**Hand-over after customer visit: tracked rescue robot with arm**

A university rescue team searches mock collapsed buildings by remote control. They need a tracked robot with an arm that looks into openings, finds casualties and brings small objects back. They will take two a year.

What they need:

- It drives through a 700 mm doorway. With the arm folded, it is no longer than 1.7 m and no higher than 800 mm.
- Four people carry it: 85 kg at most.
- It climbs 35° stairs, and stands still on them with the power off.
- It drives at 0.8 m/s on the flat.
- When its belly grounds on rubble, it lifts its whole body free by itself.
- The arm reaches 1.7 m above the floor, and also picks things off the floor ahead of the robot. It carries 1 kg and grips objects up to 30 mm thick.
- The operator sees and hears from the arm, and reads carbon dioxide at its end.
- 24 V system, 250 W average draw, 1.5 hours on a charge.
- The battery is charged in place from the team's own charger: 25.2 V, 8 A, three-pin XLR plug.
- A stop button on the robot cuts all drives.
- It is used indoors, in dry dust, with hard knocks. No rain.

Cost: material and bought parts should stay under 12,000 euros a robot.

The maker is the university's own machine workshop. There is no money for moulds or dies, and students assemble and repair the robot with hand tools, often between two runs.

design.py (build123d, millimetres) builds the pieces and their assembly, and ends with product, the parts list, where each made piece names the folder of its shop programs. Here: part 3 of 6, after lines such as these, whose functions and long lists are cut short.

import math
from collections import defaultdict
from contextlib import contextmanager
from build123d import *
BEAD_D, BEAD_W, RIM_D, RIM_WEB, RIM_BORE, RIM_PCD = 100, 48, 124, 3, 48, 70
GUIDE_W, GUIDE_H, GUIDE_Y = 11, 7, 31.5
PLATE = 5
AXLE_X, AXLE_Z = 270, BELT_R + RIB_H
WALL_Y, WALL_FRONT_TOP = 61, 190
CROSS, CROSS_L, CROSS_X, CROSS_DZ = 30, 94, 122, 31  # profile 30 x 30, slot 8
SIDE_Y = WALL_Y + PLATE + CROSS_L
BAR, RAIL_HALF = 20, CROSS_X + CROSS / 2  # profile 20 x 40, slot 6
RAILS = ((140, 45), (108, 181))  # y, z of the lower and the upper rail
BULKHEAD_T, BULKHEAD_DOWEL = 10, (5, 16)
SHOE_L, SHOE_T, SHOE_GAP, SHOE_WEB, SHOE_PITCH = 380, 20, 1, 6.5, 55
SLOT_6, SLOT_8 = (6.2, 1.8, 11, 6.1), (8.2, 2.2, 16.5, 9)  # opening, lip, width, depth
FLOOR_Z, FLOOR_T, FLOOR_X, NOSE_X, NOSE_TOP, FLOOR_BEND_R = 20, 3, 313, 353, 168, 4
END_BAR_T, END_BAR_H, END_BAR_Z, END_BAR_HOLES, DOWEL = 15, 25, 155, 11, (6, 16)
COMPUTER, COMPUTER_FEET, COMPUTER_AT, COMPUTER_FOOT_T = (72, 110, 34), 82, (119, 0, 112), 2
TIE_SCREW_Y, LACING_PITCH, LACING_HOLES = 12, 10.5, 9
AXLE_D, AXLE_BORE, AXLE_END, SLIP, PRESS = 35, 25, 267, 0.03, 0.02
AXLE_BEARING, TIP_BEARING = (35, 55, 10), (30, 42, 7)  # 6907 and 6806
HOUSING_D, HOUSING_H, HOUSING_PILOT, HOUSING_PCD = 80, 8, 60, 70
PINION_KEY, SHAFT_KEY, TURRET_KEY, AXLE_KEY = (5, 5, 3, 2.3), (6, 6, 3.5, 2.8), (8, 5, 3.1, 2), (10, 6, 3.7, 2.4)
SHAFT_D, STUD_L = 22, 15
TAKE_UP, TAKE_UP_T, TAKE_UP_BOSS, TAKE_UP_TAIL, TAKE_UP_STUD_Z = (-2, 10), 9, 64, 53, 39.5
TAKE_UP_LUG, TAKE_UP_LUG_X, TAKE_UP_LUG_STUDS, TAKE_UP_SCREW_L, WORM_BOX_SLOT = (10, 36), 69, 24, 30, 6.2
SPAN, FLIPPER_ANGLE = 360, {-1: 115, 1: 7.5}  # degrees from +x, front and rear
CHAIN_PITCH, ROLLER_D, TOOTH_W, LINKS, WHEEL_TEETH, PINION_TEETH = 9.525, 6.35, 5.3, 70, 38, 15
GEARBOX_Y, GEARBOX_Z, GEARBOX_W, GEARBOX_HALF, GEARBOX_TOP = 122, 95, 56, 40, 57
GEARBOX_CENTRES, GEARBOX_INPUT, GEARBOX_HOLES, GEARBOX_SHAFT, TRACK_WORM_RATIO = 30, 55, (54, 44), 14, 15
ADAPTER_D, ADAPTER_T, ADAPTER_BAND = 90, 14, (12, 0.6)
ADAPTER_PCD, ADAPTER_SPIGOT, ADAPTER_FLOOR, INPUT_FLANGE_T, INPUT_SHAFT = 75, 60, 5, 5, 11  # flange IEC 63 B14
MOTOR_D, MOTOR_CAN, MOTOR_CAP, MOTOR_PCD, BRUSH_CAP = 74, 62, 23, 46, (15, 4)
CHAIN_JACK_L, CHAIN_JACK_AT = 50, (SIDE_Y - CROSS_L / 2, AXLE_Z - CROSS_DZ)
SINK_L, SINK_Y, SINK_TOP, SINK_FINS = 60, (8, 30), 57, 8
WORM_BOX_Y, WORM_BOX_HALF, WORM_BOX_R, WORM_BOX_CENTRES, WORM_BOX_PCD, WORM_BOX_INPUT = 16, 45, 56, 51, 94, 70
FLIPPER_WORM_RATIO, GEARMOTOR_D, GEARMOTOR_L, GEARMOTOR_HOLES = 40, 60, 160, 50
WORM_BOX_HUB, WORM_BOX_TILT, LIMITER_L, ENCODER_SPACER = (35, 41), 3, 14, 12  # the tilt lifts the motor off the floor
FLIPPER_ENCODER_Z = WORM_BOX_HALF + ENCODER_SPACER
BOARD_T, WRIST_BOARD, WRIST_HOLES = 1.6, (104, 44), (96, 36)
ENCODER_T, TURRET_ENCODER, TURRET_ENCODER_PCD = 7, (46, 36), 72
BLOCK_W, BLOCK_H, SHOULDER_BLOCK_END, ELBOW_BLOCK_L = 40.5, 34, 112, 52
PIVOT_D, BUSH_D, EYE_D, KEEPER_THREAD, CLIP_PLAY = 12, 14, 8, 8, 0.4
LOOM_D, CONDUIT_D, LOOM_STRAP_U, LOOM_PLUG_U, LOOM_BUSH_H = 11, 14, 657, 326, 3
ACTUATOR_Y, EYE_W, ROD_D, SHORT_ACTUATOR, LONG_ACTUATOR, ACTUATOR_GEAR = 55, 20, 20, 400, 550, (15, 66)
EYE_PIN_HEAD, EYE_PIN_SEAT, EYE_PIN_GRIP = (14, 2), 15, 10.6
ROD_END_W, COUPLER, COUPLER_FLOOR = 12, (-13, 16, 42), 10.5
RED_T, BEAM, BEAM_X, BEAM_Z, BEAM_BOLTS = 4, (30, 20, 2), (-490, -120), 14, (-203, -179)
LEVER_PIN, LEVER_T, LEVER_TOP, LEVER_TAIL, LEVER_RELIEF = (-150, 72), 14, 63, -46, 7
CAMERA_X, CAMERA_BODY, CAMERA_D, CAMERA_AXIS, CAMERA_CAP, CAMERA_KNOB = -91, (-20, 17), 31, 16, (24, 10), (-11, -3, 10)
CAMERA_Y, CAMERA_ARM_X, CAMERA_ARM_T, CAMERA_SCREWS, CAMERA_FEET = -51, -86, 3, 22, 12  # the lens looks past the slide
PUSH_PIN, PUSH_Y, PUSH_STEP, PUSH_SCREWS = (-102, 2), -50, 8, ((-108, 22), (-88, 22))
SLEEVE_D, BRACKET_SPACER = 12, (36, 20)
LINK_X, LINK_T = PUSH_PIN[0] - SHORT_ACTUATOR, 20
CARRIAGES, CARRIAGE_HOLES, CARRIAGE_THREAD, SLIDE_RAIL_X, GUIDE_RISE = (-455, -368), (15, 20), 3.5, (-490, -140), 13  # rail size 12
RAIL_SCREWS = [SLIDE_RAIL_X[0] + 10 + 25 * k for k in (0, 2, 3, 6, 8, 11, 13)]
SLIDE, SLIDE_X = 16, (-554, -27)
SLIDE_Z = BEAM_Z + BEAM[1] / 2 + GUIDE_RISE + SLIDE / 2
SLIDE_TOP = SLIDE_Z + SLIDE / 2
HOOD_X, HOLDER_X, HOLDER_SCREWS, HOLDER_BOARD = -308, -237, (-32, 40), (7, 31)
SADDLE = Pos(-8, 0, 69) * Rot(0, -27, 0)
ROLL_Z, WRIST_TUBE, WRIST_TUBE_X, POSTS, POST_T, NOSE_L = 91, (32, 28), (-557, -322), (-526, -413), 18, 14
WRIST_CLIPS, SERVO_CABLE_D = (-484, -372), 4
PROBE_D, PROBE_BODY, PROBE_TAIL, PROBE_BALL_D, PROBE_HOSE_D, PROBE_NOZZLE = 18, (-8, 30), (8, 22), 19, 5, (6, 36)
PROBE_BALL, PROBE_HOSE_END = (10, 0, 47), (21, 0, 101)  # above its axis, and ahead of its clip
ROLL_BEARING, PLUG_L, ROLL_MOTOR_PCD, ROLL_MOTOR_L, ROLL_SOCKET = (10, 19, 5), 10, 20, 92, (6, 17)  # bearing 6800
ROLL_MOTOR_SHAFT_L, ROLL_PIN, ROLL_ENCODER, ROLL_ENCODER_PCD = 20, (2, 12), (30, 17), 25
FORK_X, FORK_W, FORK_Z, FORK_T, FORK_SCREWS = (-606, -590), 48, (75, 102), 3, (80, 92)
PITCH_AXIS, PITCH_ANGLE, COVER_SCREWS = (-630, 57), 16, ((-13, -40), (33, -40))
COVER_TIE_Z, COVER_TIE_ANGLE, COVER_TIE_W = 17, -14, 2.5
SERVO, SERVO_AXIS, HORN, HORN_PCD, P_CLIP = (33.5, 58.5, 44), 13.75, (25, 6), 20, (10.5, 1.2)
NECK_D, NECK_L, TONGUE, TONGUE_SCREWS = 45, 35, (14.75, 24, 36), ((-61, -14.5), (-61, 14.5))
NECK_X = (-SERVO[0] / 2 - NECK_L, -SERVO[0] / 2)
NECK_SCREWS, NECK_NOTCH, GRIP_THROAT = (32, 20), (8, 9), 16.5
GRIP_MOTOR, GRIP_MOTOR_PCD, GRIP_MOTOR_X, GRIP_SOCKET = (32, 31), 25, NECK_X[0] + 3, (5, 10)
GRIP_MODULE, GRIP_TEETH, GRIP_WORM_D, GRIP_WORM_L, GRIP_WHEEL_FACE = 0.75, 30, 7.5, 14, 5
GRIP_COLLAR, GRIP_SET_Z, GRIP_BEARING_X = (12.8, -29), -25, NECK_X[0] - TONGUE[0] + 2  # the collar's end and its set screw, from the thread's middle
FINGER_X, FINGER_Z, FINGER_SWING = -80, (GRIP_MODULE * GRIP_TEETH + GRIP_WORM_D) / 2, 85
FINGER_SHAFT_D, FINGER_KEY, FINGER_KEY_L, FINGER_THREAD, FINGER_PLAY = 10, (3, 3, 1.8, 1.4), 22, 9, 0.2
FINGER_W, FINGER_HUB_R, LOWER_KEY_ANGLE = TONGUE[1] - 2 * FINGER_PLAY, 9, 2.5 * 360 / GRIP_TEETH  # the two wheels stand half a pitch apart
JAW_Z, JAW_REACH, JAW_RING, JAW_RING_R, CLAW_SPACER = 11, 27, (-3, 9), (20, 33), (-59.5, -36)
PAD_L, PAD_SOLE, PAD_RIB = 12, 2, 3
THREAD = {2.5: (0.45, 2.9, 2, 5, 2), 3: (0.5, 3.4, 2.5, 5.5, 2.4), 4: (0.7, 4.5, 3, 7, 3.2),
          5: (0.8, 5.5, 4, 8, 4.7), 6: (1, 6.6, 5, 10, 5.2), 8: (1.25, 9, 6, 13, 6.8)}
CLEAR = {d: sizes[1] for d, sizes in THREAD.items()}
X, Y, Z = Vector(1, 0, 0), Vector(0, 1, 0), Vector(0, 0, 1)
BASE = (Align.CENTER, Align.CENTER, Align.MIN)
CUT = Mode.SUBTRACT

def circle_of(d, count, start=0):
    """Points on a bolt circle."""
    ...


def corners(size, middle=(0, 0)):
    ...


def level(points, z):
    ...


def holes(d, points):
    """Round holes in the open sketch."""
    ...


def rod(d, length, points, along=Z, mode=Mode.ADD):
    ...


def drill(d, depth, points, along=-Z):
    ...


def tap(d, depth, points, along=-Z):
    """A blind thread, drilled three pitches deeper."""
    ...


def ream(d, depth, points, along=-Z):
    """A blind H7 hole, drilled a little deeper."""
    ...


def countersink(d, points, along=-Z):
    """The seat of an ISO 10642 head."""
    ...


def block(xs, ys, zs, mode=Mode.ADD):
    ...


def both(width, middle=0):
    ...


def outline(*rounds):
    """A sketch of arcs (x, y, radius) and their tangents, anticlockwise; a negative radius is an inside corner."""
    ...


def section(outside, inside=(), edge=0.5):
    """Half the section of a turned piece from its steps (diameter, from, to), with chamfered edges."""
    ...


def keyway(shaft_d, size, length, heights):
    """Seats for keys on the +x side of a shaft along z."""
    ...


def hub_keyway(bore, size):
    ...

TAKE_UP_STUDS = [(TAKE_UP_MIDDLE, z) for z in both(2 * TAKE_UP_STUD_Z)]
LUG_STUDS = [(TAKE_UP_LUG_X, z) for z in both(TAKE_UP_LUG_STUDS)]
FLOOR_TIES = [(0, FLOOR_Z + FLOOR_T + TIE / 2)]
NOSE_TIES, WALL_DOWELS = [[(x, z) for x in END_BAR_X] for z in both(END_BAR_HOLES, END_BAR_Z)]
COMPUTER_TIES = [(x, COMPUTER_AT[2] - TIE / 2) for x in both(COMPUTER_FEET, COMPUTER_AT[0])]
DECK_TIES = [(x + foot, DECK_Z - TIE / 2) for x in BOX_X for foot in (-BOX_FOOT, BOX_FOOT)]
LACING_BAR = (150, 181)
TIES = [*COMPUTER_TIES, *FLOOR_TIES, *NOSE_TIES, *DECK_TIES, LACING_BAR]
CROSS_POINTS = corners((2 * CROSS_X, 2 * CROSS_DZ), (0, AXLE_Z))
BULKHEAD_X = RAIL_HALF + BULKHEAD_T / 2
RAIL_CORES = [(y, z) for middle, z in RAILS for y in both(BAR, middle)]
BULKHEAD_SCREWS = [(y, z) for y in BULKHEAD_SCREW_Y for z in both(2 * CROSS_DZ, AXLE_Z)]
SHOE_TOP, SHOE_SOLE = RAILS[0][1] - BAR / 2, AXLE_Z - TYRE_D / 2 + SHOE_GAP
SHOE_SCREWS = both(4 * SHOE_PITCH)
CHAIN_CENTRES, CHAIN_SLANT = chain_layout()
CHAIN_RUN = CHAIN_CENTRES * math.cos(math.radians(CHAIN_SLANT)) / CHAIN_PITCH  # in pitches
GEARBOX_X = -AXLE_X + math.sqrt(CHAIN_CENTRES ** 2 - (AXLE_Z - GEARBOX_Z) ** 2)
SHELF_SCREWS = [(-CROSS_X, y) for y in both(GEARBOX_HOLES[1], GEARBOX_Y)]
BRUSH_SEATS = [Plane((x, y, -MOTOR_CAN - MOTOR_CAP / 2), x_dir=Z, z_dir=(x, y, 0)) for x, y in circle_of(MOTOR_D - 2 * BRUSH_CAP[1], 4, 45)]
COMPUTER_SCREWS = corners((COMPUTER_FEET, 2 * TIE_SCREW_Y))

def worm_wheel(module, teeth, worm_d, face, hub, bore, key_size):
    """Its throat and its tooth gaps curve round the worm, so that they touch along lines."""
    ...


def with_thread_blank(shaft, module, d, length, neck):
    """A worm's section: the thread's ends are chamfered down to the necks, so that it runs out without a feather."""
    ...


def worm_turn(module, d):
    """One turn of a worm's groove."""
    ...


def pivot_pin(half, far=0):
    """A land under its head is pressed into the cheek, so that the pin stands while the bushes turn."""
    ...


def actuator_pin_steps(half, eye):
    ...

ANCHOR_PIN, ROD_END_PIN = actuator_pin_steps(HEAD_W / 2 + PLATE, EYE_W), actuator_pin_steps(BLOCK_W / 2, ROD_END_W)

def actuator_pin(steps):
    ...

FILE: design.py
def make_elbow_pin():
    return pivot_pin(BLOCK_W / 2 + PLATE, LEVER_BUSH_Y)


def make_anchor_pin():
    return actuator_pin(ANCHOR_PIN)


def make_lug_pin():
    return actuator_pin(actuator_pin_steps(BLOCK_W / 2, EYE_W))


def make_rod_end_pin():
    return actuator_pin(ROD_END_PIN)


def make_eye_pin():
    """Carries an actuator's rear eye, whose middle is z = 0; it is pressed into its bracket from the far side, up to its head."""
    (collar, end), seat = both(EYE_W + 0.4), -EYE_W / 2 - 0.1 - EYE_PIN_GRIP
    with BuildPart() as pin:
        revolve(section([(EYE_PIN_HEAD[0], seat - EYE_PIN_HEAD[1], seat), (PIVOT_D + 2 * PRESS, seat, collar), (EYE_D - SLIP, collar, end)]))
        tap(4, KEEPER_THREAD, [(0, 0, end)])
    return pin.part


def actuator_tube(grow):
    """The six-sided section of an actuator's tube."""
    return outline(*[(y, z, 4 + grow) for y, z in ((-6, -13), (6, -13), (11.5, 1), (5, 13), (-5, 13), (-11.5, 1))])


def make_actuator_housing(closed):
    """The rear eye is the origin, the rod points to +x, the motor lies at +z."""
    start, end = ACTUATOR_GEAR
    with BuildPart() as housing:
        with BuildSketch(Plane.YZ.offset(start)):
            with Locations((0, 20)):
                RectangleRounded(40, 76, 9)
        extrude(amount=end - start)
        chamfer(housing.edges().group_by(Axis.X)[0], 2)
        with BuildSketch(Plane.YZ.offset(end - 12)):  # joint of the gear cover
            with Locations((0, 20)):
                Rectangle(42, 78)
                RectangleRounded(39, 75, 8.5, mode=CUT)
        extrude(amount=0.8, mode=CUT)
        with BuildSketch(Plane.XZ.offset(20), Plane.XZ.offset(-20)):  # cast flutes
            with Locations(((start + end) / 2 - 5, 20)), GridLocations(0, 10, 1, 5):
                SlotOverall(30, 2.5)
        extrude(amount=0.5, both=True, mode=CUT)
        extrude(Plane.YZ.offset(end) * actuator_tube(0), closed - 32 - end, dir=X)
        rod(34, 58, [(end, 0, 39)], X)
        rod(33.5, 22, [(end + 58, 0, 39)], X)
        rod(35, 6, [(end + x, 0, 39) for x in (58, 66, 74)], X)
        rod(12, 3, [(end + 80, 0, 39)], X)
        with BuildSketch(Plane.XZ):
            Circle(10)
            Rectangle(start, 20, align=(Align.MIN, Align.CENTER))
            holes(EYE_D + 0.1, [(0, 0)])
        extrude(amount=EYE_W / 2, both=True)
        drill(ROD_D + 0.1, closed, [(end, 0, 0)], X)
    return housing.part


def make_actuator_cap():
    """With the wiper."""
    with BuildPart() as cap:
        extrude(Plane.YZ * actuator_tube(0.4), 12, dir=X)
        drill(ROD_D + 0.1, 12, [(0, 0, 0)], X)
    return cap.part


def make_actuator_rod(closed):
    with BuildPart() as ram:
        rod(ROD_D - 0.05, closed + 10 - ACTUATOR_GEAR[1], [(ACTUATOR_GEAR[1], 0, 0)], X)
        chamfer(ram.edges().sort_by(Axis.X)[-1], 1)
        drill(EYE_D + 0.1, ROD_D, [(closed, ROD_D / 2, 0)], -Y)
    return ram.part


def make_rod_coupler():
    start, step, end = COUPLER
    with BuildPart() as coupler:
        revolve(section([(26, start, step), (13, step, end)], [(ROD_D, start, COUPLER_FLOOR), (8, COUPLER_FLOOR, end)]))
        drill(EYE_D, 26, [(13, 0, 0)], -X)
    return coupler.part


def make_rod_end():
    with BuildPart() as eye:
        Sphere(12.5)
        Box(30, 30, ROD_END_W, mode=Mode.INTERSECT)
        rod(8, 45, [(0, 0, 0)], -X)
        Hole(EYE_D / 2 + 0.02)
    return eye.part


def make_tube_clip(tube, cable, tail=0):
    """Two bands, round a tube and round what runs beside it at +x."""
    with BuildPart() as clip:
        with BuildSketch():
            for grow, mode in ((1.5, Mode.ADD), (0, CUT)):
                Circle(tube / 2 + grow, mode=mode)
                with Locations(((tube + cable) / 2 + 2, 0)):
                    Circle(cable / 2 + grow, mode=mode)
        extrude(amount=6, both=True)
        if tail:
            block((tube / 2 + cable + 3, tube / 2 + cable + tail), both(1.2), (2, 6))
    return clip.part


def make_loom_strap():
    """Round the elbow block and its cheeks, and round the conduit below them at +x."""
    with BuildPart() as strap:
        with BuildSketch():
            for grow, mode in ((1.5, Mode.ADD), (0, CUT)):
                RectangleRounded(BLOCK_H + 2 * grow, BLOCK_W + 2 * (PLATE + grow), 1.5 + grow, mode=mode)
                with Locations(((BLOCK_H + CONDUIT_D) / 2 + 2, 0)):
                    Circle(CONDUIT_D / 2 + grow, mode=mode)
        extrude(amount=6, both=True)
    return strap.part


# ======================================================================== Forearm and slide

RED_Y = BEAM[0] / 2 + RED_T
LEVER_BUSH_Y = RED_Y + LEVER_T + 1
CARRIAGE_SCREWS = [p for x in CARRIAGES for p in corners(CARRIAGE_HOLES, (x, 0))]


def make_forearm_bracket():
    with BuildPart() as bracket:
        with BuildSketch():
            add(outline((-211, 8, 4), (-100, 8, 4), (-52, -12, -22), (0, 0, 13), (-36, 30, 5), (-116, 31, 4), (-211, 20, 4)))
            add(outline((-70, 21, 3), (-48, 20, 3), (-54, 26, 3)), mode=CUT)
            holes(BUSH_D, [(0, 0)])
            holes(CLEAR[6], [(x, BEAM_Z) for x in BEAM_BOLTS])
            holes(CLEAR[5], PUSH_SCREWS)
        extrude(amount=RED_T)
    return bracket.part


def make_forearm_beam():
    wide, high, wall = BEAM
    with BuildPart() as beam:
        with BuildSketch(Plane.YZ.offset(BEAM_X[0])):
            Rectangle(wide, high)
            Rectangle(wide - 2 * wall, high - 2 * wall, mode=CUT)
        extrude(amount=BEAM_X[1] - BEAM_X[0])
        drill(SLEEVE_D, wide, [(x, wide / 2, 0) for x in BEAM_BOLTS], -Y)  # the bolts clamp through sleeves
        drill(CLEAR[3], wall, level(CARRIAGE_SCREWS, high / 2))
        drill(5.8, wall, level(CARRIAGE_SCREWS, -high / 2), Z)  # the screws go in through these
    return beam.part


def make_bracket_spacer():
    """Boxes the two forearm brackets against the elbow actuator's side pull."""
    with BuildPart() as spacer_block:
        Box(BRACKET_SPACER[0], BEAM[0], BRACKET_SPACER[1])
        drill(CLEAR[5], BEAM[0], [(x, BEAM[0] / 2, 0) for x in both(math.dist(*PUSH_SCREWS))], -Y)
    return spacer_block.part


def lever_relief():
    """What the elbow cheek sweeps."""
    return outline((0, 0, 38), (-80, 4, 10))


def make_elbow_lever():
    """A bell crank with a bush of its own on the elbow pin, which takes the actuator's thrust; four screws pass only the moment to the forearm.
    Drawn upside down, so that its boss points to +z."""
    boss, pin = ACTUATOR_Y - EYE_W / 2 - 0.1 - RED_Y, (LEVER_PIN[0], -LEVER_PIN[1])
    with BuildPart() as lever:
        with BuildSketch():
            add(outline((-209, -22, 6), (*pin, 13), (-126, -LEVER_TOP - 9, -9), (LEVER_TAIL - 2, 2 - LEVER_TOP, 2), (LEVER_TAIL - 2, 7 - LEVER_TOP, 2),
                        (-128, 16 - LEVER_TOP, -7), (-44, 31 - LEVER_TOP, 8), (0, 0, 13), (-52, 12, -22), (-209, -10, 6)))
            holes(BUSH_D, [(0, 0)])
            holes(6, [(x, -BEAM_Z) for x in BEAM_BOLTS])
            holes(5, [(x, -z) for x, z in PUSH_SCREWS])
        extrude(amount=LEVER_T)
        extrude(lever_relief(), LEVER_RELIEF, dir=Z, mode=CUT)
        rod(20, boss, [(*pin, 0)])
        drill(PIVOT_D, boss, [(*pin, boss)])
        drill(EYE_PIN_SEAT, boss - EYE_PIN_GRIP, [(*pin, 0)], Z)
        drill(4, 9, [(x, -LEVER_TOP, LEVER_T / 2) for x in both(CAMERA_SCREWS, CAMERA_ARM_X)], Y)
    return lever.part


PUSH_BRACKET_T = -PUSH_Y - EYE_W / 2 - 0.1 - RED_Y


def make_push_bracket():
    """Carries the extension actuator's rear eye, stepped to clear the elbow cheek."""
    with BuildPart() as bracket:
        with BuildSketch():
            add(outline((*PUSH_PIN, 10), (-84, 15, 3), (-84, 27, 3), (-112, 27, 3), (-112, 15, 3)))
            holes(PIVOT_D, [PUSH_PIN])
            holes(CLEAR[5], PUSH_SCREWS)
        extrude(amount=PUSH_BRACKET_T)
        block((-120, -70), (-10, 10), (0, PUSH_STEP), CUT)
        drill(EYE_PIN_SEAT, PUSH_BRACKET_T - EYE_PIN_GRIP, [(*PUSH_PIN, 0)], Z)
    return bracket.part


CAMERA_ARM_SCREWS = [[(x, RED_Y + LEVER_T / 2) for x in both(CAMERA_SCREWS, CAMERA_ARM_X)], [(x, CAMERA_Y) for x in both(CAMERA_FEET, CAMERA_X)]]


def make_camera_arm():
    """Reaches from the elbow lever across the slide bar."""
    (lever_front, lever_rear), (foot_front, foot_rear) = CAMERA_ARM_SCREWS
    with BuildPart() as arm:
        with BuildSketch():
            add(outline(*[(*at, 6) for at in (foot_front, foot_rear, lever_rear, lever_front)]))
            for pair in CAMERA_ARM_SCREWS:
                holes(CLEAR[4], pair)
        extrude(amount=CAMERA_ARM_T)
    return arm.part


CAMERA_KNOB_SEAT = Plane((CAMERA_KNOB[0], -8, CAMERA_AXIS + CAMERA_KNOB[1]), z_dir=-Y)
MICROPHONE_SEAT = Plane.XY.offset(CAMERA_AXIS + CAMERA_D / 2 - 3)


def make_camera():
    """A barrel on a flat foot; it looks along -x."""
    front, rear = CAMERA_BODY
    with BuildPart() as camera:
        with BuildSketch(Plane.XY.offset(CAMERA_AXIS)):
            with BuildLine():
                Polyline((front, 9), (front, 0), (rear, 0), (rear, CAMERA_CAP[0] / 2 - 1))
                ThreePointArc((front, 9), (0, CAMERA_D / 2), (rear, CAMERA_CAP[0] / 2 - 1))
            make_face()
        revolve(axis=Axis((0, 0, CAMERA_AXIS), X))
        with BuildSketch():
            SlotCenterToCenter(CAMERA_FEET, 12)
        extrude(amount=8)
        drill(4, 8, [(x, 0, 0) for x in both(CAMERA_FEET)], Z)
        drill(CAMERA_KNOB[2], CAMERA_D, [CAMERA_KNOB_SEAT.origin], -Y)
        drill(16, CAMERA_D, [MICROPHONE_SEAT.origin], Z)
    return camera.part

def make_camera_cap():
    with BuildPart() as cap:
        Cylinder(CAMERA_CAP[0] / 2, CAMERA_CAP[1], align=BASE)
        fillet(cap.edges().sort_by(Axis.Z)[-1], 3)
    return cap.part


def make_camera_knob():
    with BuildPart() as knob:
        revolve(section([(CAMERA_KNOB[2], 0, 10)], edge=1))
    return knob.part


def make_camera_lens():
    with BuildPart() as lens:
        revolve(section([(17, 0, 10), (22, 10, 30), (20, 30, 34), (24, 34, 46)], [(0, 0, 43), (19, 43, 46)]))
    return lens.part


def make_microphone():
    """A stalk on a flared foot."""
    with BuildPart() as stalk:
        with BuildSketch(Plane.XZ):
            with BuildLine():
                Polyline((1.8, 14), (1.8, 47), (0, 47), (0, 0), (8, 0), (8, 5))
                RadiusArc((8, 5), (1.8, 14), 10)
            make_face()
        revolve(axis=Axis.Z)
    return stalk.part


def rail_section(play):
    w, n = 6 + play, 5 + play
    half = [(w, -play), (w, 3.6), (n, 4.6), (n, 5.4), (w, 6.4), (w, 8 + play)]
    with BuildSketch(Plane.YZ) as sketch:
        Polygon(*half, *[(-y, z) for y, z in half[::-1]], align=None)
    return sketch.sketch


def make_slide_rail():
    with BuildPart() as rail:
        extrude(Pos(SLIDE_RAIL_X[0], 0) * rail_section(0), SLIDE_RAIL_X[1] - SLIDE_RAIL_X[0], dir=X)
        drill(3.5, 8, [(x, 0, 8) for x in RAIL_SCREWS])
        drill(6, 4.5, [(x, 0, 8) for x in RAIL_SCREWS])
    return rail.part


def make_carriage():
    with BuildPart() as carriage:
        block(both(21.7), both(27), (3, GUIDE_RISE))
        block(both(34.7), both(26), (3, GUIDE_RISE - 0.5))
        extrude(rail_section(0.06), 20, both=True, mode=CUT)
        drill(3, CARRIAGE_THREAD, level(corners(CARRIAGE_HOLES), GUIDE_RISE))
    return carriage.part


SLIDE_TOP_SCREWS = [HOOD_X, *(HOLDER_X + x for x in HOLDER_SCREWS)]
LINK_SCREWS = both(10, LINK_X)


def make_slide_bar():
    half = SLIDE / 2
    with BuildPart() as bar:
        with BuildSketch(Plane.YZ.offset(SLIDE_X[0])):
            RectangleRounded(SLIDE, SLIDE, 2)
        extrude(amount=SLIDE_X[1] - SLIDE_X[0])
        tap(3, 7.5, [(x, 0, -half) for x in RAIL_SCREWS], Z)
        tap(4, 8, [(x, 0, half) for x in SLIDE_TOP_SCREWS])
        drill(CLEAR[4], SLIDE, [(x, 0, half) for x in POSTS])
        countersink(4, [(x, 0, -half) for x in POSTS], Z)
        drill(CLEAR[5], SLIDE, [(x, half, 0) for x in LINK_SCREWS], -Y)
    return bar.part


def make_push_link():
    """Joins the extension actuator's rod to the slide bar; drawn across the forearm."""
    y, z, side, (low, high) = PUSH_Y, PUSH_PIN[1], -SLIDE / 2, both(SLIDE, SLIDE_Z)
    with BuildPart() as link:
        with BuildSketch():
            add(outline((y - 10, z - 10, 6), (y + 10, z - 10, 6), (y + 23, low - 7, -7), (side - 1, low + 1, 1), (side - 1, high - 1, 1),
                        (y + 11, high - 8, 8), (y - 4, z + 23, -7), (y - 10, z + 10, 6)))
            holes(ROD_D, [(y, z)])
        extrude(amount=LINK_T / 2, both=True)
        drill(8.2, 32, [(y - 16, z, 0)], X)
        tap(5, 10, [(side, SLIDE_Z, x - LINK_X) for x in LINK_SCREWS], -X)
    return link.part


def make_tube_post():
    leg = ROLL_Z - SLIDE_TOP
    with BuildPart() as post:
        with BuildSketch():
            add(outline((0, 0, WRIST_TUBE[0] / 2 + 2), (-15, -22, -7), (-7, 1 - leg, 1), (7, 1 - leg, 1), (15, -22, -7)))
            holes(WRIST_TUBE[0] + 0.1, [(0, 0)])
        extrude(amount=POST_T / 2, both=True)
        drill(CLEAR[4], leg, [(0, -leg, 0)], Y)
    return post.part


def make_wrist_tube():
    r = WRIST_TUBE[0] / 2
    with BuildPart() as tube:
        with BuildSketch(Plane.YZ.offset(WRIST_TUBE_X[0])):
            Circle(r)
            Circle(WRIST_TUBE[1] / 2, mode=CUT)
        extrude(amount=WRIST_TUBE_X[1] - WRIST_TUBE_X[0])
        drill(CLEAR[4], r, [(x, 0, -r) for x in POSTS], Z)
        drill(CLEAR[3], 2 * r, [(WRIST_TUBE_X[0] + 4, 0, r)])
    return tube.part


def make_tube_plug():
    d = WRIST_TUBE[1] - 0.2
    with BuildPart() as plug:
        revolve(section([(d, *both(PLUG_L))], [(14.1, *both(PLUG_L))]))
        drill(CLEAR[3], PLUG_L, level(circle_of(ROLL_MOTOR_PCD, 4, 45), PLUG_L / 2))
        drill(4, d / 2, [(-d / 2, 0, 0)], X)
    return plug.part


NOSE_SPIGOT = 12


def make_wrist_nose():
    seat, wide, d = ROLL_BEARING[1] - PRESS / 2, ROLL_BEARING[2], WRIST_TUBE[1] - 0.2
    with BuildPart() as nose:
        revolve(section([(d, -NOSE_SPIGOT, 0), (WRIST_TUBE[0] - 1, 0, NOSE_L)],
                        [(seat, -NOSE_SPIGOT, wide - NOSE_SPIGOT), (16.5, wide - NOSE_SPIGOT, NOSE_L - wide), (seat, NOSE_L - wide, NOSE_L)]))
        drill(3, d, [(d / 2, 0, -4)], -X)
        tap(2.5, 6, level(circle_of(ROLL_ENCODER_PCD, 2, 90), NOSE_L))
    return nose.part


def make_roll_encoder():
    with BuildPart() as case:
        revolve(section([(ROLL_ENCODER[0], 0, ENCODER_T)], [(ROLL_ENCODER[1] + 0.1, 0, ENCODER_T)]))
        drill(CLEAR[2.5], ENCODER_T, level(circle_of(ROLL_ENCODER_PCD, 2, 90), ENCODER_T))
    return case.part


ROLL_MOTOR_Z = WRIST_TUBE_X[0] - POSTS[0] - PLUG_L / 2
ROLL_SOCKET_Z = ROLL_MOTOR_Z + ROLL_MOTOR_SHAFT_L + 1 - ROLL_SOCKET[1]
ROLL_PIN_Z = ROLL_MOTOR_Z + ROLL_MOTOR_SHAFT_L - 5


def make_roll_motor_shaft():
    with BuildPart() as shaft:
        Cylinder(ROLL_SOCKET[0] / 2, 2 * ROLL_MOTOR_SHAFT_L)
        drill(*ROLL_PIN, [(ROLL_PIN[1] / 2, 0, ROLL_PIN_Z - ROLL_MOTOR_Z)], -X)
    return shaft.part


def roll_shaft_blank():
    d, end = ROLL_BEARING[0] - 0.01, WRIST_TUBE_X[0] - FORK_X[0]
    return section([(12.8, ROLL_SOCKET_Z, -NOSE_SPIGOT), (d, -NOSE_SPIGOT, NOSE_L + 0.1), (9.6, NOSE_L + 0.1, NOSE_L + 1.2), (d, NOSE_L + 1.2, end)])  # groove DIN 471


def make_roll_shaft():
    """Along z, forward from the tube's mouth."""
    with BuildPart() as shaft:
        revolve(roll_shaft_blank())
        ream(*ROLL_SOCKET, [(0, 0, ROLL_SOCKET_Z)], Z)
        drill(ROLL_PIN[0], 12.8, [(6.4, 0, ROLL_PIN_Z)], -X)
        drill(4.1, 10, [(5, 0, WRIST_TUBE_X[0] - sum(FORK_X) / 2)], -X)
    return shaft.part


def make_cable_hood():
    """Takes the wrist tube's rear end and turns the motor's wires upward."""
    axis, mouth = ROLL_Z - SLIDE_TOP, WRIST_TUBE_X[1] - HOOD_X
    with BuildPart() as hood:
        with BuildSketch():
            with Locations((-2, 0)):
                RectangleRounded(28, 36, 3)
        extrude(amount=axis + 28)
        rod(42, 13, [(-16, 0, axis)], -X)
        with BuildSketch(Plane.XY.offset(3)):
            with Locations((-2, 0)):
                RectangleRounded(22, 30, 2)
        extrude(amount=2 * axis, mode=CUT)
        drill(WRIST_TUBE[0] + 0.4, 20, [(mouth, 0, axis)], -X)
        drill(24, 10, [(-8, 0, axis)], -X)
        drill(CLEAR[4], 3, [(0, 0, 3)])
    return hood.part


def make_board_holder():
    long, (seat, middle) = WRIST_BOARD[0] + 10, HOLDER_BOARD
    top = middle + WRIST_BOARD[1] / 2 + 4
    posts = [(x, 16, z) for x, z in corners(WRIST_HOLES, (0, middle))]
    with BuildPart() as holder:
        with BuildSketch(Plane.XZ.offset(-16)):
            RectangleRounded(long, top, 6, align=(Align.CENTER, Align.MIN))
        extrude(amount=30)
        with BuildSketch(Plane.XZ.offset(-13.5)):
            with Locations((0, 3)):
                RectangleRounded(long - 5, top - 5.5, 3.5, align=(Align.CENTER, Align.MIN))
        extrude(amount=30, mode=CUT)
        block((-long, 2), (-20, 4), (middle, 2 * top), CUT)  # the wires come in here
        rod(7.5, 16 - seat, posts, -Y)
        drill(2.3, 16 - seat, posts, -Y)
        drill(CLEAR[4], 3, [(x, 0, 3) for x in HOLDER_SCREWS])
        drill(8.5, 4, [(x, 0, top) for x in HOLDER_SCREWS])
        with Locations(SADDLE * Pos(0, 0, -CONDUIT_D / 2 - 1.5)):  # the conduit is tied to this bar
            Box(26, 10, 3)
            with Locations((-9, 8, 0)):
                Box(8, 16, 3)
        block((-20, -4), (13.5, 16), (middle, top + 5))
    return holder.part


PROBE_STEM = Vector(PROBE_BALL) - Z * (PROBE_BODY[1] - 8)
PROBE_HOSE = Vector(PROBE_HOSE_END) - Vector(PROBE_BALL)


def probe_stem(mode):
    rod(9, PROBE_STEM.length - 6, [Vector(PROBE_BALL) - PROBE_STEM], PROBE_STEM.normalized(), mode)


def probe_hose(mode):
    rod(PROBE_HOSE_D, PROBE_HOSE.length, [PROBE_BALL], PROBE_HOSE.normalized(), mode)


def make_probe():
    rear, front = PROBE_BODY
    with BuildPart() as probe:
        revolve(section([(PROBE_TAIL[0], rear - PROBE_TAIL[1], rear), (PROBE_D, rear, front)], edge=1.5))
        probe_stem(Mode.ADD)
    return probe.part


def make_probe_collar():
    with BuildPart() as collar:
        with Locations(PROBE_BALL):
            Sphere(PROBE_BALL_D / 2)
        probe_stem(CUT)
        probe_hose(CUT)
    return collar.part


def make_probe_hose():
    with BuildPart() as hose:
        probe_hose(Mode.ADD)
    return hose.part


def make_probe_nozzle():
    """Soft, like its hose: the fork brushes it aside near the ends of the wrist's roll."""
    d, long = PROBE_NOZZLE
    with BuildPart() as nozzle:
        with Locations(Pos(PROBE_HOSE_END) * Pos(0, 0, -3)):
            Cone(d / 2 + 0.8, d / 2 - 0.8, long + 3, align=BASE)
        probe_hose(CUT)
    return nozzle.part


# ======================================================================== Wrist and gripper

def make_fork_block():
    """Drawn across the forearm, about the roll axis; the pitch servo swings through below it."""
    thick, (low, high) = FORK_X[1] - FORK_X[0], [z - ROLL_Z for z in FORK_Z]
    with BuildPart() as fork:
        with BuildSketch():
            with Locations((0, (low + high) / 2)):
                RectangleRounded(FORK_W, high - low, 2)
            holes(ROLL_BEARING[0], [(0, 0)])
        extrude(amount=thick / 2, both=True)
        drill(4, high - low, [(0, high, 0)], -Y)
        drill(4.1, high, [(0, high, 0)], -Y)
        for side in (-1, 1):
            tap(4, 8, [(side * FORK_W / 2, z - ROLL_Z, 0) for z in FORK_SCREWS], -side * X)
    return fork.part


FORK_PLATE_SCREWS = [(sum(FORK_X) / 2 - PITCH_AXIS[0], z - PITCH_AXIS[1]) for z in FORK_SCREWS]
FORK_PLATE = (-20, FORK_X[1] - PITCH_AXIS[0], -46, 40)  # front, back, bottom and top, about the pitch axis


def make_fork_plate():
    front, back, low, high = FORK_PLATE
    with BuildPart() as plate:
        with BuildSketch():
            with Locations((front, low)):
                RectangleRounded(back - front, high - low, 3, align=Align.MIN)
            holes(CLEAR[4], FORK_PLATE_SCREWS)
            holes(CLEAR[3], circle_of(HORN_PCD, 4, PITCH_ANGLE))
            holes(3, COVER_SCREWS)
            holes(7, [(0, 0)])
        extrude(amount=FORK_T)
    return plate.part


def make_wrist_cover():
    """Its lip lies on the fork plate at z = 0; y is up."""
    front, back, low, high = FORK_PLATE
    with BuildPart() as cover:
        with BuildSketch(Plane.YZ):
            with BuildLine():
                Polyline((high - 5, 3.5), (low + 22, 3.5), (low + 13, 0), (low, 0), (low, 1.6), (low + 12.5, 1.6), (low + 21.5, 5.1), (high - 5, 5.1))
                CenterArc((high - 5, -8), 13.1, 0, 90)
                CenterArc((high - 5, -8), 11.5, 0, 90)
                Line((high + 6.5, -8), (high + 8.1, -8))
            make_face()
        extrude(amount=(back - front) / 2 + 1, both=True)
        split(bisect_by=Plane.XY.offset((NECK_D - FORK_W) / 2 - FORK_T + 0.5))  # the neck swings past its curled top
        drill(CLEAR[3], 2, [(x - (front + back) / 2, y, 2) for x, y in COVER_SCREWS])
    return cover.part


def make_wrist_cable_cover():
    with BuildPart() as cover:
        add(make_wrist_cover())
        drill(12, 6, [(sum(FORK_PLATE[:2]) / 2, 0, 6)])
    return cover.part


def make_cover_tie():
    slant = math.radians(abs(COVER_TIE_ANGLE))
    long = (FORK_PLATE[1] - FORK_PLATE[0] + 2) / math.cos(slant) + COVER_TIE_W * math.tan(slant)
    with BuildPart() as tie:
        with BuildSketch(Plane.XZ):
            RectangleRounded(long + 2, 3.6, 1)
            with Locations((long / 2 + 2.5, 1.5)):
                Rectangle(4, 4.5)
            Rectangle(long, 1.6, mode=CUT)
        extrude(amount=COVER_TIE_W / 2, both=True)
    return tie.part


def make_p_clip():
    reach, thick = P_CLIP
    with BuildPart() as clip:
        with BuildSketch(Plane.XZ):
            with Locations((-5, 0)):
                Rectangle(reach + 5, 2 * thick, align=Align.MIN)
            with Locations((reach, SERVO_CABLE_D / 2 + thick)):
                Circle(SERVO_CABLE_D / 2 + thick)
                Circle(SERVO_CABLE_D / 2, mode=CUT)
        extrude(amount=5, both=True)
        Hole(2.2)
    return clip.part


SERVO_TAPS = [(-SERVO[0] / 2, y, z) for z, y in corners(NECK_SCREWS)]


def make_servo_case():
    """The output lies along z; the case runs to -y."""
    with BuildPart() as case:
        with Locations((0, SERVO_AXIS - SERVO[1] / 2)):
            Box(*SERVO)
        fillet(case.edges().filter_by(Axis.Z), 2)
        for side in (-1, 1):
            drill(HORN[0] + 0.4, HORN[1] + 0.1, [(0, 0, side * FORK_W / 2)], -side * Z)
        drill(8.1, SERVO[2] / 2, [(0, 0, SERVO[2] / 2)])
        rod(10, FORK_W / 2 - 10, [(0, 0, -10)], -Z)  # the lead leaves through the idler
        drill(3, 6, SERVO_TAPS, X)
    return case.part


def make_servo_horn(idler):
    inner, outer = FORK_W / 2 - HORN[1], FORK_W / 2
    with BuildPart() as horn:
        revolve(section([(HORN[0], inner, outer)], [(10.1, inner, outer)]) if idler else section([(8, 2, inner), (HORN[0], inner, outer)]))
        drill(3, HORN[1], level(circle_of(HORN_PCD, 4), outer))
    return horn.part


def neck_notch():
    with BuildSketch() as sketch:
        with Locations((0, -(NECK_D + GRIP_MOTOR[0]) / 4)):
            RectangleRounded(NECK_NOTCH[0], 20, 3.5)
    return sketch.sketch


def make_neck():
    """A tube round the gripper's motor; its tongue carries the worm's bearing and the claw plates. z is the hand's x."""
    (front, rear), (long, wide, high) = NECK_X, TONGUE
    with BuildPart() as neck:
        rod(NECK_D, NECK_L, [(0, 0, front)])
        with BuildSketch(Plane.XY.offset(front)):
            RectangleRounded(wide, high, 1)
        extrude(amount=-long)
        for d, x in ((GRIP_MOTOR[0] + 0.4, GRIP_MOTOR_X), (ROLL_BEARING[1] - PRESS / 2, GRIP_BEARING_X), (GRIP_THROAT, front - long)):
            drill(d, rear - x, [(0, 0, rear)])
        extrude(Plane.XY.offset(rear) * neck_notch(), NECK_NOTCH[1], dir=-Z, mode=CUT)  # for the motor's lead
        drill(CLEAR[3], NECK_L, level(corners(NECK_SCREWS), rear))
        drill(CLEAR[3], GRIP_MOTOR_X - front + long, level(circle_of(GRIP_MOTOR_PCD, 4, 45), GRIP_MOTOR_X))
        for side in (-1, 1):
            tap(3, 8, [(side * wide / 2, z, x) for x, z in TONGUE_SCREWS], -side * X)
    return neck.part


def make_gripper_motor():
    """Its boss centres it in the bearing's bore."""
    d, long = GRIP_MOTOR
    with BuildPart() as motor:
        revolve(section([(d - 0.4, -long, -16), (d, -16, 0), (ROLL_BEARING[1] - 0.05, 0, 1.5)]))
        drill(GRIP_SOCKET[0] + 0.1, 11.5, [(0, 0, 1.5)])
        drill(3, 8.5, level(circle_of(GRIP_MOTOR_PCD, 4, 45), 0))
    return motor.part


def gripper_worm_blank():
    (collar, end), seat, neck = GRIP_COLLAR, FINGER_X - GRIP_BEARING_X, 5.4
    shaft = section([(collar, end, seat - ROLL_BEARING[2]), (ROLL_BEARING[0] - 0.01, seat - ROLL_BEARING[2], seat + 2), (neck, seat + 2, 0)])
    return with_thread_blank(shaft, GRIP_MODULE, GRIP_WORM_D, GRIP_WORM_L, neck)


def make_gripper_worm():
    """z points forward from the middle of its thread. Gripping pulls its collar against the bearing."""
    groove = worm_turn(GRIP_MODULE, GRIP_WORM_D)
    with BuildPart() as worm:
        revolve(gripper_worm_blank())
        for turn in range(-4, 4):
            add(Pos(0, 0, turn * math.pi * GRIP_MODULE) * groove, mode=CUT)
        ream(*GRIP_SOCKET, [(0, 0, GRIP_COLLAR[1])], Z)
        drill(3, GRIP_COLLAR[0] / 2, [(GRIP_COLLAR[0] / 2, 0, GRIP_SET_Z)], -X)
    return worm.part


def make_finger_wheel():
    return worm_wheel(GRIP_MODULE, GRIP_TEETH, GRIP_WORM_D, GRIP_WHEEL_FACE, (16, *both(FINGER_W - 2 * PLATE)), FINGER_SHAFT_D, FINGER_KEY)


FINGER_SHAFT_END = TONGUE[1] / 2 + FORK_T + FINGER_PLAY


def finger_shaft_blank():
    return section([(FINGER_SHAFT_D - SLIP, -FINGER_SHAFT_END, FINGER_SHAFT_END)], edge=0.3)


def make_finger_shaft():
    """One key drives the wheel and both plates of a finger, and keeps the shaft between the claw plates."""
    with BuildPart() as shaft:
        revolve(finger_shaft_blank())
        keyway(FINGER_SHAFT_D, FINGER_KEY, FINGER_KEY_L, (0,))
        for side in (-1, 1):
            tap(4, FINGER_THREAD, [(0, 0, side * FINGER_SHAFT_END)], -side * Z)
    return shaft.part


FINGER_PIVOTS = [(FINGER_X, z) for z in both(2 * FINGER_Z)]


def make_claw_plate():
    """A wedge from the top bar down to the lower pivot, a strap to the tongue, and a guard that curls under the lower finger."""
    lower, upper = FINGER_PIVOTS
    with BuildPart() as plate:
        with BuildSketch():
            add(outline((upper[0], upper[1] + 1.5, 11.5), (-88, 7, 4.5), (-93, -4, -7), (*lower, FINGER_HUB_R), (-71, -25, -2.5), (-87, -32, 4), (-77, -23, 16.5),
                        (-66.5, -42, -3), (*CLAW_SPACER, 4.5), (-51, -26, -6), (*TONGUE_SCREWS[0], 5.5), (*TONGUE_SCREWS[1], 5.5)))
            add(outline((-68, -5, 1.5), (-61, -7, 1.5), (-61, 6, 1.5)), mode=CUT)
            holes(FINGER_SHAFT_D, FINGER_PIVOTS)
            holes(4.5, [(-87, 6.5)])
            holes(CLEAR[3], [*TONGUE_SCREWS, CLAW_SPACER])
        extrude(amount=FORK_T)
    return plate.part


def finger_plate(side):
    """x points forward from its pivot, through the keyway."""
    with BuildPart() as finger:
        extrude(side, PLATE)
        drill(FINGER_SHAFT_D, PLATE, [(0, 0, PLATE)])
        hub_keyway(FINGER_SHAFT_D, FINGER_KEY)
    return finger.part


def make_upper_finger():
    jaw = JAW_Z + 0.1 + PAD_SOLE - FINGER_Z
    return finger_plate(outline((0, 0, FINGER_HUB_R), (11.5, jaw - 3, -3), (JAW_REACH - 2, jaw + 2, 2), (9, -9, 20)))


def make_lower_finger():
    """A slotted quarter ring that rises from its hub to the jaw."""
    jaw, (inner, outer) = JAW_Z - 0.1 - PAD_SOLE + FINGER_Z, JAW_RING_R
    with BuildSketch() as side:
        with Locations(JAW_RING):
            Circle(outer)
            Circle(inner, mode=CUT)
        Polygon((0, 0), (20, -26), (40, -26), (40, jaw), (0, jaw), align=None, mode=Mode.INTERSECT)
        add(outline((0, 0, FINGER_HUB_R), (13, -9, 5)))
        fillet(side.vertices().filter_by(lambda v: v.Y > jaw - 1 or v.Y < -FINGER_HUB_R - 8), 1.5)
        with BuildLine(mode=Mode.PRIVATE):
            middle = CenterArc(JAW_RING, (inner + outer) / 2, -38, 52)
        SlotArc(middle, PLATE, mode=CUT)
    return finger_plate(Rot(0, 0, LOWER_KEY_ANGLE) * side.sketch)


def make_finger_pad():
    """A rubber sole whose rib sits between a finger's two plates; drawn across the finger."""
    with BuildPart() as sole:
        with BuildSketch():
            Rectangle(FINGER_W, PAD_SOLE, align=(Align.CENTER, Align.MIN))
            Rectangle(FINGER_W - 2 * PLATE, PAD_SOLE + PAD_RIB, align=(Align.CENTER, Align.MIN))
        extrude(amount=PAD_L)
    return sole.part


# ======================================================================== Places, bodies and order of assembly

PLACES, BODIES, JOINS, FASTENERS = defaultdict(list), defaultdict(list, chassis=[]), [], {}
STEPS = [[]]  # the order of assembly, and above it the groups that are being built aside
NAMED = {}  # copies that joints, drives and wires refer to
FLIP = Rot(180, 0, 0)
SIDES, ENDS = {-1: "left", 1: "right"}, {-1: "front", 1: "rear"}
STANDARDS = {"Cap screw": "ISO4762", "Button screw": "ISO7380", "Countersunk screw": "ISO10642", "Hex bolt": "ISO4017",
             "Set screw": "ISO4026", "Tapping screw": "TAPPING", "Lock nut": "ISO7040", "Nut": "ISO4032", "Thin nut": "ISO4035"}


def frame(origin, z, x):
    return Plane(origin, x_dir=x, z_dir=z).location


def up(z):
    return Pos(0, 0, z)


def beside(link, y):
    """The plane of a link's side plates: x along the link, y up, z toward the left."""
    return link * Pos(0, y) * Rot(90, 0, 0)


def point(place, *at):
    return [round(v, 3) for v in (place * Pos(*at or (0, 0, 0))).position]


def way(place, direction=Z):
    return [round(v, 6) for v in (place * Pos(Vector(direction).normalized())).position - place.position]


def copy_of(piece, body, place):
    PLACES[piece].append(place)
    BODIES[body].append(f"{piece}-{len(PLACES[piece])}")
    return BODIES[body][-1]


def step(names, coming, travel, **more):
    STEPS[-1].append({"put": names, "in_place": coming} if isinstance(coming, str) else {"put": names, "from": list(coming), "travel": travel, **more})
    return names


def by_way_of(*moves):
    """The last step takes several straight moves, listed from its place outward."""
    STEPS[-1][-1] = {"put": STEPS[-1][-1]["put"], "path": [list(move) for move in moves]}


def put(piece, body, place, coming=None, travel=40):
    """One copy, which comes down its own z unless another way is given."""
    return step([copy_of(piece, body, place)], way(place) if coming is None else coming, travel)[0]


def unit(place, *parts, coming=None, travel=40):
    """The parts of a bought unit, each (piece, body) or (piece, body, its place in the unit)."""
    names = [copy_of(piece, body, place * inside[0] if inside else place) for piece, body, *inside in parts]
    return step(names, way(place) if coming is None else coming, travel)


@contextmanager
def group(name, coming, travel=60, **more):
    STEPS.append([])
    yield
    steps = STEPS.pop()
    STEPS[-1].append({"group": name, "steps": steps})
    step(["@" + name], coming, travel, **more)


def screws(kind, d, length, body, face, points=((0, 0),), sunk=0):
    """Screws or nuts that bear on a face. Those in tapped metal go in with thread lock."""
    size = f"{'' if kind == 'Tapping screw' else 'M'}{d}" + (f"x{length}" if length else "")
    FASTENERS[f"{kind} {size}"] = {"bought": f"{STANDARDS[kind]} {size}", "finish": "blackened steel" if kind == "Cap screw" or d > 5 and kind == "Button screw" else "zinc steel"}
    return step([copy_of(f"{kind} {size}", body, face * Pos(x, y)) for x, y in points], way(face), (length or 2 * d) + sunk + 2)


def lock_nuts(d, body, face, points=((0, 0),)):
    """Nuts behind a face, on screws that come through it."""
    return screws("Lock nut", d, 0, body, face * FLIP, [(x, -y) for x, y in points])


def bearing(name, place, housing, outer_body, inner_body, travel=40):
    outer, inner = unit(place, (f"{name} outer ring", outer_body), (f"{name} inner ring", inner_body), travel=travel)
    JOINS.append([outer, housing, "press"])
    return inner


def axle_bearing(face, body, axle):
    """A housing on a plate's face, with its screws and bearing."""
    housing = put("Bearing housing", body, face)
    screws("Button screw", 4, 12, body, face * up(-PLATE) * FLIP, circle_of(HOUSING_PCD, 4, 45))
    bearing("Axle bearing", face * up(HOUSING_H - AXLE_BEARING[2]), housing, body, axle)


def take_up_bearing(face, plate, axle):
    """To tension the main belts, the four take-up screws are turned to equal gaps; then the ears' nuts and the worm box's bolts are tightened."""
    studs = step([copy_of("Clinch stud", "chassis", face * Pos(*at, -PLATE)) for at in TAKE_UP_STUDS + LUG_STUDS], way(face, -Z), 22)
    JOINS.extend([stud, plate, "press"] for stud in studs)
    housing = put("Take up housing", "chassis", face)
    bearing("Axle bearing", face * up(HOUSING_H - AXLE_BEARING[2]), housing, "chassis", axle)
    put("Take up lug", "chassis", face * Pos(TAKE_UP_LUG_X, 0, TAKE_UP_LUG[0] / 2))
    for points, high in ((TAKE_UP_STUDS, TAKE_UP_T), (LUG_STUDS, TAKE_UP_LUG[0])):
        step([copy_of("Flange nut M5", "chassis", face * Pos(*at, high)) for at in points], way(face), 10)
    screws("Cap screw", 5, TAKE_UP_SCREW_L, "chassis", face * frame((TAKE_UP_LUG_X + TAKE_UP_LUG[0] / 2, 0, TAKE_UP_T / 2), X, Y))


def chassis_bearing(side, end, y, plate):
    if end < 0:
        axle_bearing(pivot(side, end) * up(y + PLATE), "chassis", axle_body(side, end))
    else:
        take_up_bearing(pivot(side, end) * up(y + PLATE), plate, axle_body(side, end))


def key(piece, body, shaft, d, size, z):
    return put(piece, body, shaft * frame((d / 2 - size[2], 0, z), X, Z), travel=8)


def circlip(d, body, place, shaft, travel=10):
    JOINS.append([put(f"Circlip {d}", body, place, travel=travel), shaft, "snap"])


def wheel(name, hub, body, place, hub_side=Location()):
    NAMED[name] = unit(place, ("Tyre", body), ("Inner tube", body), ("Rim", body))[0]
    hub = put(hub, body, place * hub_side, way(place * hub_side, -Z), 60)
    screws("Hex bolt", 6, 12, body, place * hub_side * up(RIM_WEB / 2), circle_of(RIM_PCD, 4, 45))
    return hub


def belt(kind, body, place):
    """It goes on over slack tyres; they are pumped up, and its screws stretch it to the size drawn."""
    guides = [(f"{kind} belt guide", body, up(y)) for y in both(2 * GUIDE_Y)]
    return unit(place, (f"{kind} belt", body), *guides, coming="wound")[0]


def pivot(side, end, x=X):
    """On an axle's line in the middle of the robot, z outward."""
    return frame((end * AXLE_X, 0, AXLE_Z), side * Y, x)


def flipper_frame(side, end):
    return pivot(side, end, X.rotate(Axis.Y, -FLIPPER_ANGLE[end]))


def chain_frame(side):
    return pivot(side, -1, (GEARBOX_X + AXLE_X, 0, GEARBOX_Z - AXLE_Z))


def axle_frame(side, end):
    """The front axle stands with a tooth gap under the chain's first pin."""
    return chain_frame(side) * Rot(0, 0, 90 - CHAIN_SLANT) if end < 0 else pivot(side, end, Z)


def axle_body(side, end):
    return f"{SIDES[side]} {ENDS[end]} axle"


def on_side(side, y, points):
    """A face across the robot that looks outward, and points (x, z) on it."""
    return frame((0, side * y, 0), side * Y, X), [(x, -side * z) for x, z in points]


def fit_wall(side):
    with group(f"{SIDES[side]} wall", side * Y, 330):
        wall = put("Wall", "chassis", beside(Location(), WALL_Y + PLATE if side > 0 else -WALL_Y))
        for end in ENDS:
            axle, body = axle_frame(side, end), axle_body(side, end)
            chassis_bearing(side, end, WALL_Y, wall)
            tube = put("Hollow axle", body, axle, -side * Y, 220)
            JOINS.append([put("Shaft bush", body, axle * up(AXLE_END)), tube, "press"])
        step([copy_of("Cross member", "chassis", frame((x, side * (WALL_Y + PLATE), z), side * Y, X)) for x, z in CROSS_POINTS], side * Y, 20)
        screws("Button screw", 8, 20, "chassis", *on_side(-side, -WALL_Y, CROSS_POINTS))
        fit_flipper_drive(-side)  # its bolts are tightened once the shaft lies in both its bushes
        screws("Hex bolt", 6, 16, "chassis", worm_box_frame(-side) * up(-WORM_BOX_HALF - PLATE) * FLIP, circle_of(WORM_BOX_PCD, 4, 45))


def worm_box_frame(end):
    return frame((end * AXLE_X, -end * WORM_BOX_Y, AXLE_Z), end * Y, -end * X) * Rot(0, 0, WORM_BOX_TILT)


def fit_flipper_drive(end):
    name, body, rotor = ENDS[end], f"{ENDS[end]} flippers", f"{ENDS[end]} flipper worm"
    shaft, box = flipper_frame(-end, end), worm_box_frame(end)
    inlet = frame((WORM_BOX_INPUT, -WORM_BOX_CENTRES, 0), -X, Y)
    with group(f"{name} flipper drive", end * Y, 330):
        spindle = put("Flipper shaft", body, shaft)
        key("Long key", body, shaft, SHAFT_D, SHAFT_KEY, WORM_BOX_Y)
        NAMED[name, "box"] = unit(box, ("Worm box case", "chassis"), ("Worm box worm", rotor, inlet),
                                  ("Worm box wheel", body, box.inverse() * shaft * up(WORM_BOX_Y)), ("Worm box limiter", body), travel=380)
        NAMED[name, "motor"] = unit(box * inlet, ("Flipper motor", "chassis"), ("Flipper motor shaft", rotor), coming=way(box, X))
        screws("Cap screw", 5, 16, "chassis", box * inlet * up(-8) * FLIP, corners((GEARMOTOR_HOLES,) * 2))
        step([copy_of("Encoder spacer", "chassis", box * Pos(*at, WORM_BOX_HALF)) for at in circle_of(WORM_BOX_PCD, 2, 45)], way(box), 20)
        NAMED[name, "encoder"], ring = unit(box * up(FLIPPER_ENCODER_Z), ("Flipper encoder", "chassis"), ("Flipper encoder rotor", body), travel=300)
        JOINS.append([ring, spindle, "glue"])  # retaining compound
        screws("Cap screw", 6, 25, "chassis", box * up(FLIPPER_ENCODER_Z + 3), circle_of(WORM_BOX_PCD, 2, 45))


def fit_hull():
    """Each bar is screwed to the right wall as it is put; the left wall then goes onto the dowels."""
    def screw_to_wall(side, points):
        screws("Button screw", 5, 16, "chassis", *on_side(side, WALL_Y + PLATE, points))

    fit_wall(1)
    pair = [(0, y) for y in both(2 * TIE_SCREW_Y)]
    with group("computer", -Y, 140):
        step([copy_of("Tie bar", "chassis", Pos(x, 0, z)) for x, z in COMPUTER_TIES], Z, 20)
        put("Computer", "chassis", Pos(COMPUTER_AT))
        screws("Button screw", 4, 12, "chassis", Pos(COMPUTER_AT) * up(COMPUTER_FOOT_T), COMPUTER_SCREWS)
    screw_to_wall(1, COMPUTER_TIES)
    for x, z in FLOOR_TIES + DECK_TIES + [LACING_BAR]:
        NAMED[x, z] = put("Lacing bar" if (x, z) == LACING_BAR else "Tie bar", "chassis", Pos(x, 0, z), -Y, 140)
        screw_to_wall(1, [(x, z)])
    for which, (x, z), screw in zip(ENDS.values(), WALL_DOWELS, NOSE_TIES):
        with group(f"{which} end bar", -Y, 140):
            bar = put("End bar", "chassis", Pos(x, 0, END_BAR_Z))
            for side in SIDES:
                JOINS.append([put("Wall dowel", "chassis", frame((x, side * (WALL_Y + PLATE - DOWEL[1]), z), side * Y, X), travel=20), bar, "press"])  # m6 in H7
        screw_to_wall(1, [screw])
    fit_wall(-1)
    screw_to_wall(-1, TIES)
    put("Floor", "chassis", Location(), -Z, 160)
    screws("Countersunk screw", 4, 12, "chassis", up(FLOOR_Z) * FLIP, pair)
    for end in ENDS:
        screws("Button screw", 4, 12, "chassis", frame((end * NOSE_X, 0, END_BAR_Z), end * X, Z), pair)


def track_motor_frame(side):
    return frame((GEARBOX_X + GEARBOX_INPUT + ADAPTER_T, side * GEARBOX_Y, GEARBOX_Z + GEARBOX_CENTRES), -X, Z)


def pinion_frame(side):
    return chain_frame(side) * Pos(CHAIN_CENTRES, 0) * Rot(0, 0, 90 - CHAIN_SLANT + CHAIN_RUN % 1 * 360 / PINION_TEETH)

def fit_track_drive(side):
    name, pinion, rotor = SIDES[side], f"{SIDES[side]} pinion", f"{SIDES[side]} track rotor"
    case, motor = frame((GEARBOX_X, side * GEARBOX_Y, GEARBOX_Z), -Y, X), track_motor_frame(side)
    face, top = frame((GEARBOX_X, side * (GEARBOX_Y + GEARBOX_W / 2), GEARBOX_Z), side * Y, X), GEARBOX_Z + GEARBOX_TOP
    nuts = [(x, side * y) for x, y in SHELF_SCREWS]
    for x, y in nuts:
        put("Slot nut M6", "chassis", frame((x, y, top - SLOT_8[1]), Z, Y), side * Y, 80)
    with group(f"{name} track drive", side * Y, 100):
        NAMED[name, "box"] = unit(Location(), ("Track gearbox case", "chassis", case), ("Track gearbox worm", rotor, motor * up(ADAPTER_T)),
                                  ("Track gearbox wheel", pinion, pinion_frame(side) * up(GEARBOX_Y)),
                                  ("Track gearbox flange", "chassis", face), ("Track gearbox seal", "chassis", face))
        with group(f"{name} track motor", X):
            NAMED[name, "motor"] = unit(motor, ("Track motor can", "chassis"), ("Track motor shaft", rotor), ("Track motor end cap", "chassis"),
                                        ("Track motor brake", "chassis"), *[("Track motor brush cap", "chassis", seat.location) for seat in BRUSH_SEATS])
            adapter = put("Motor adapter", "chassis", motor)
            screws("Cap screw", 5, 12, "chassis", motor * up(ADAPTER_FLOOR), circle_of(MOTOR_PCD, 4))
            screws("Set screw", 5, 20, "chassis", motor * up(ADAPTER_T + 10), circle_of(ADAPTER_PCD, 4, 45))  # studs
        for x, y in circle_of(ADAPTER_PCD, 4, 45):  # each nut comes sideways into the gap behind the flange
            screws("Nut", 5, 0, "chassis", motor * up(ADAPTER_T + INPUT_FLANGE_T), [(x, y)])
            by_way_of(-5.15 * X, Vector(way(motor, (x, y))) * 25)
        band = put("Adapter band", "chassis", frame(point(motor, 0, 0, ADAPTER_T + INPUT_FLANGE_T - ADAPTER_BAND[0] / 2), X, -side * Y), travel=130)
        JOINS.append([band, adapter, "clamp"])
        sink = put("Motor heat sink", "chassis", frame(point(motor, 0, 0, -5 - SINK_L / 2), side * X, side * Y), Z)
        JOINS.append([sink, NAMED[name, "motor"][0], "glue"])  # thermal epoxy
        put("Gearbox shelf", "chassis", up(top) if side > 0 else up(top + PLATE) * FLIP, Z)
        screws("Hex bolt", 6, 16, "chassis", up(top + PLATE), corners(GEARBOX_HOLES, (GEARBOX_X, side * GEARBOX_Y)))  # a spanner reaches them under the rail
    screws("Cap screw", 6, 12, "chassis", up(top + PLATE), nuts)


def fit_chain_jack(side):
    """A screw through the lower front cross member props the gearbox against the chain's pull, and sets the chain's tension."""
    face = frame((-RAIL_HALF, side * CHAIN_JACK_AT[0], CHAIN_JACK_AT[1]), -X, Y)
    with group(f"{SIDES[side]} chain jack", -X, CHAIN_JACK_L):
        screws("Hex bolt", 6, CHAIN_JACK_L, "chassis", face * up(CHAIN_JACK_L - RAIL_HALF - GEARBOX_X + GEARBOX_HALF))
        screws("Nut", 6, 0, "chassis", face * up(BULKHEAD_T + THREAD[6][4]) * FLIP, sunk=CROSS)


def fit_lower_rail(side):
    (y, z), slot = RAILS[0], side * (RAILS[0][0] - BAR / 2)
    with group(f"{SIDES[side]} lower rail", -Z, 40):
        put("Chassis rail", "chassis", frame((0, side * y, z), X, Z))
        for x in SHOE_SCREWS:
            put("Slot nut M4", "chassis", frame((x, slot, SHOE_TOP + SLOT_6[1]), -Z, X), (X * x).normalized())
        put("Slide shoe", "chassis", beside(Location(), slot + SHOE_T / 2), -Z)
        screws("Button screw", 4, 12, "chassis", Pos(0, slot, SHOE_TOP - SHOE_WEB) * FLIP, [(x, 0) for x in SHOE_SCREWS], sunk=BAR)


def fit_bulkhead(side, end):
    out, sunk = side * Y, BULKHEAD_DOWEL[1] - PLATE
    for y, z in sorted(BULKHEAD_SCREWS + [CHAIN_JACK_AT] * (end < 0)):
        put("Slot nut M6", "chassis", frame((end * (RAIL_HALF - SLOT_8[1]), side * y, z), end * X, Y), out, 90)
    with group(f"{SIDES[side]} {ENDS[end]} bulkhead", out, 110):
        plate = put("Bulkhead", "chassis", frame((end * BULKHEAD_X - side * BULKHEAD_T / 2, 0, 0), side * X, out))
        for y, along in ((WALL_Y + PLATE + sunk, -out), (SIDE_Y - sunk, out)):
            for z in both(2 * CROSS_DZ, AXLE_Z):
                JOINS.append([put("Bulkhead dowel", "chassis", frame((end * BULKHEAD_X, side * y, z), along, X), travel=20), plate, "press"])  # m6 in H7
    face = frame((end * (RAIL_HALF + BULKHEAD_T), 0, 0), end * X, out)
    screws("Button screw", 5, 20, "chassis", face, [(y, end * side * z) for y, z in RAIL_CORES])
    screws("Cap screw", 6, 18, "chassis", face, [(y, end * side * z) for y, z in BULKHEAD_SCREWS])
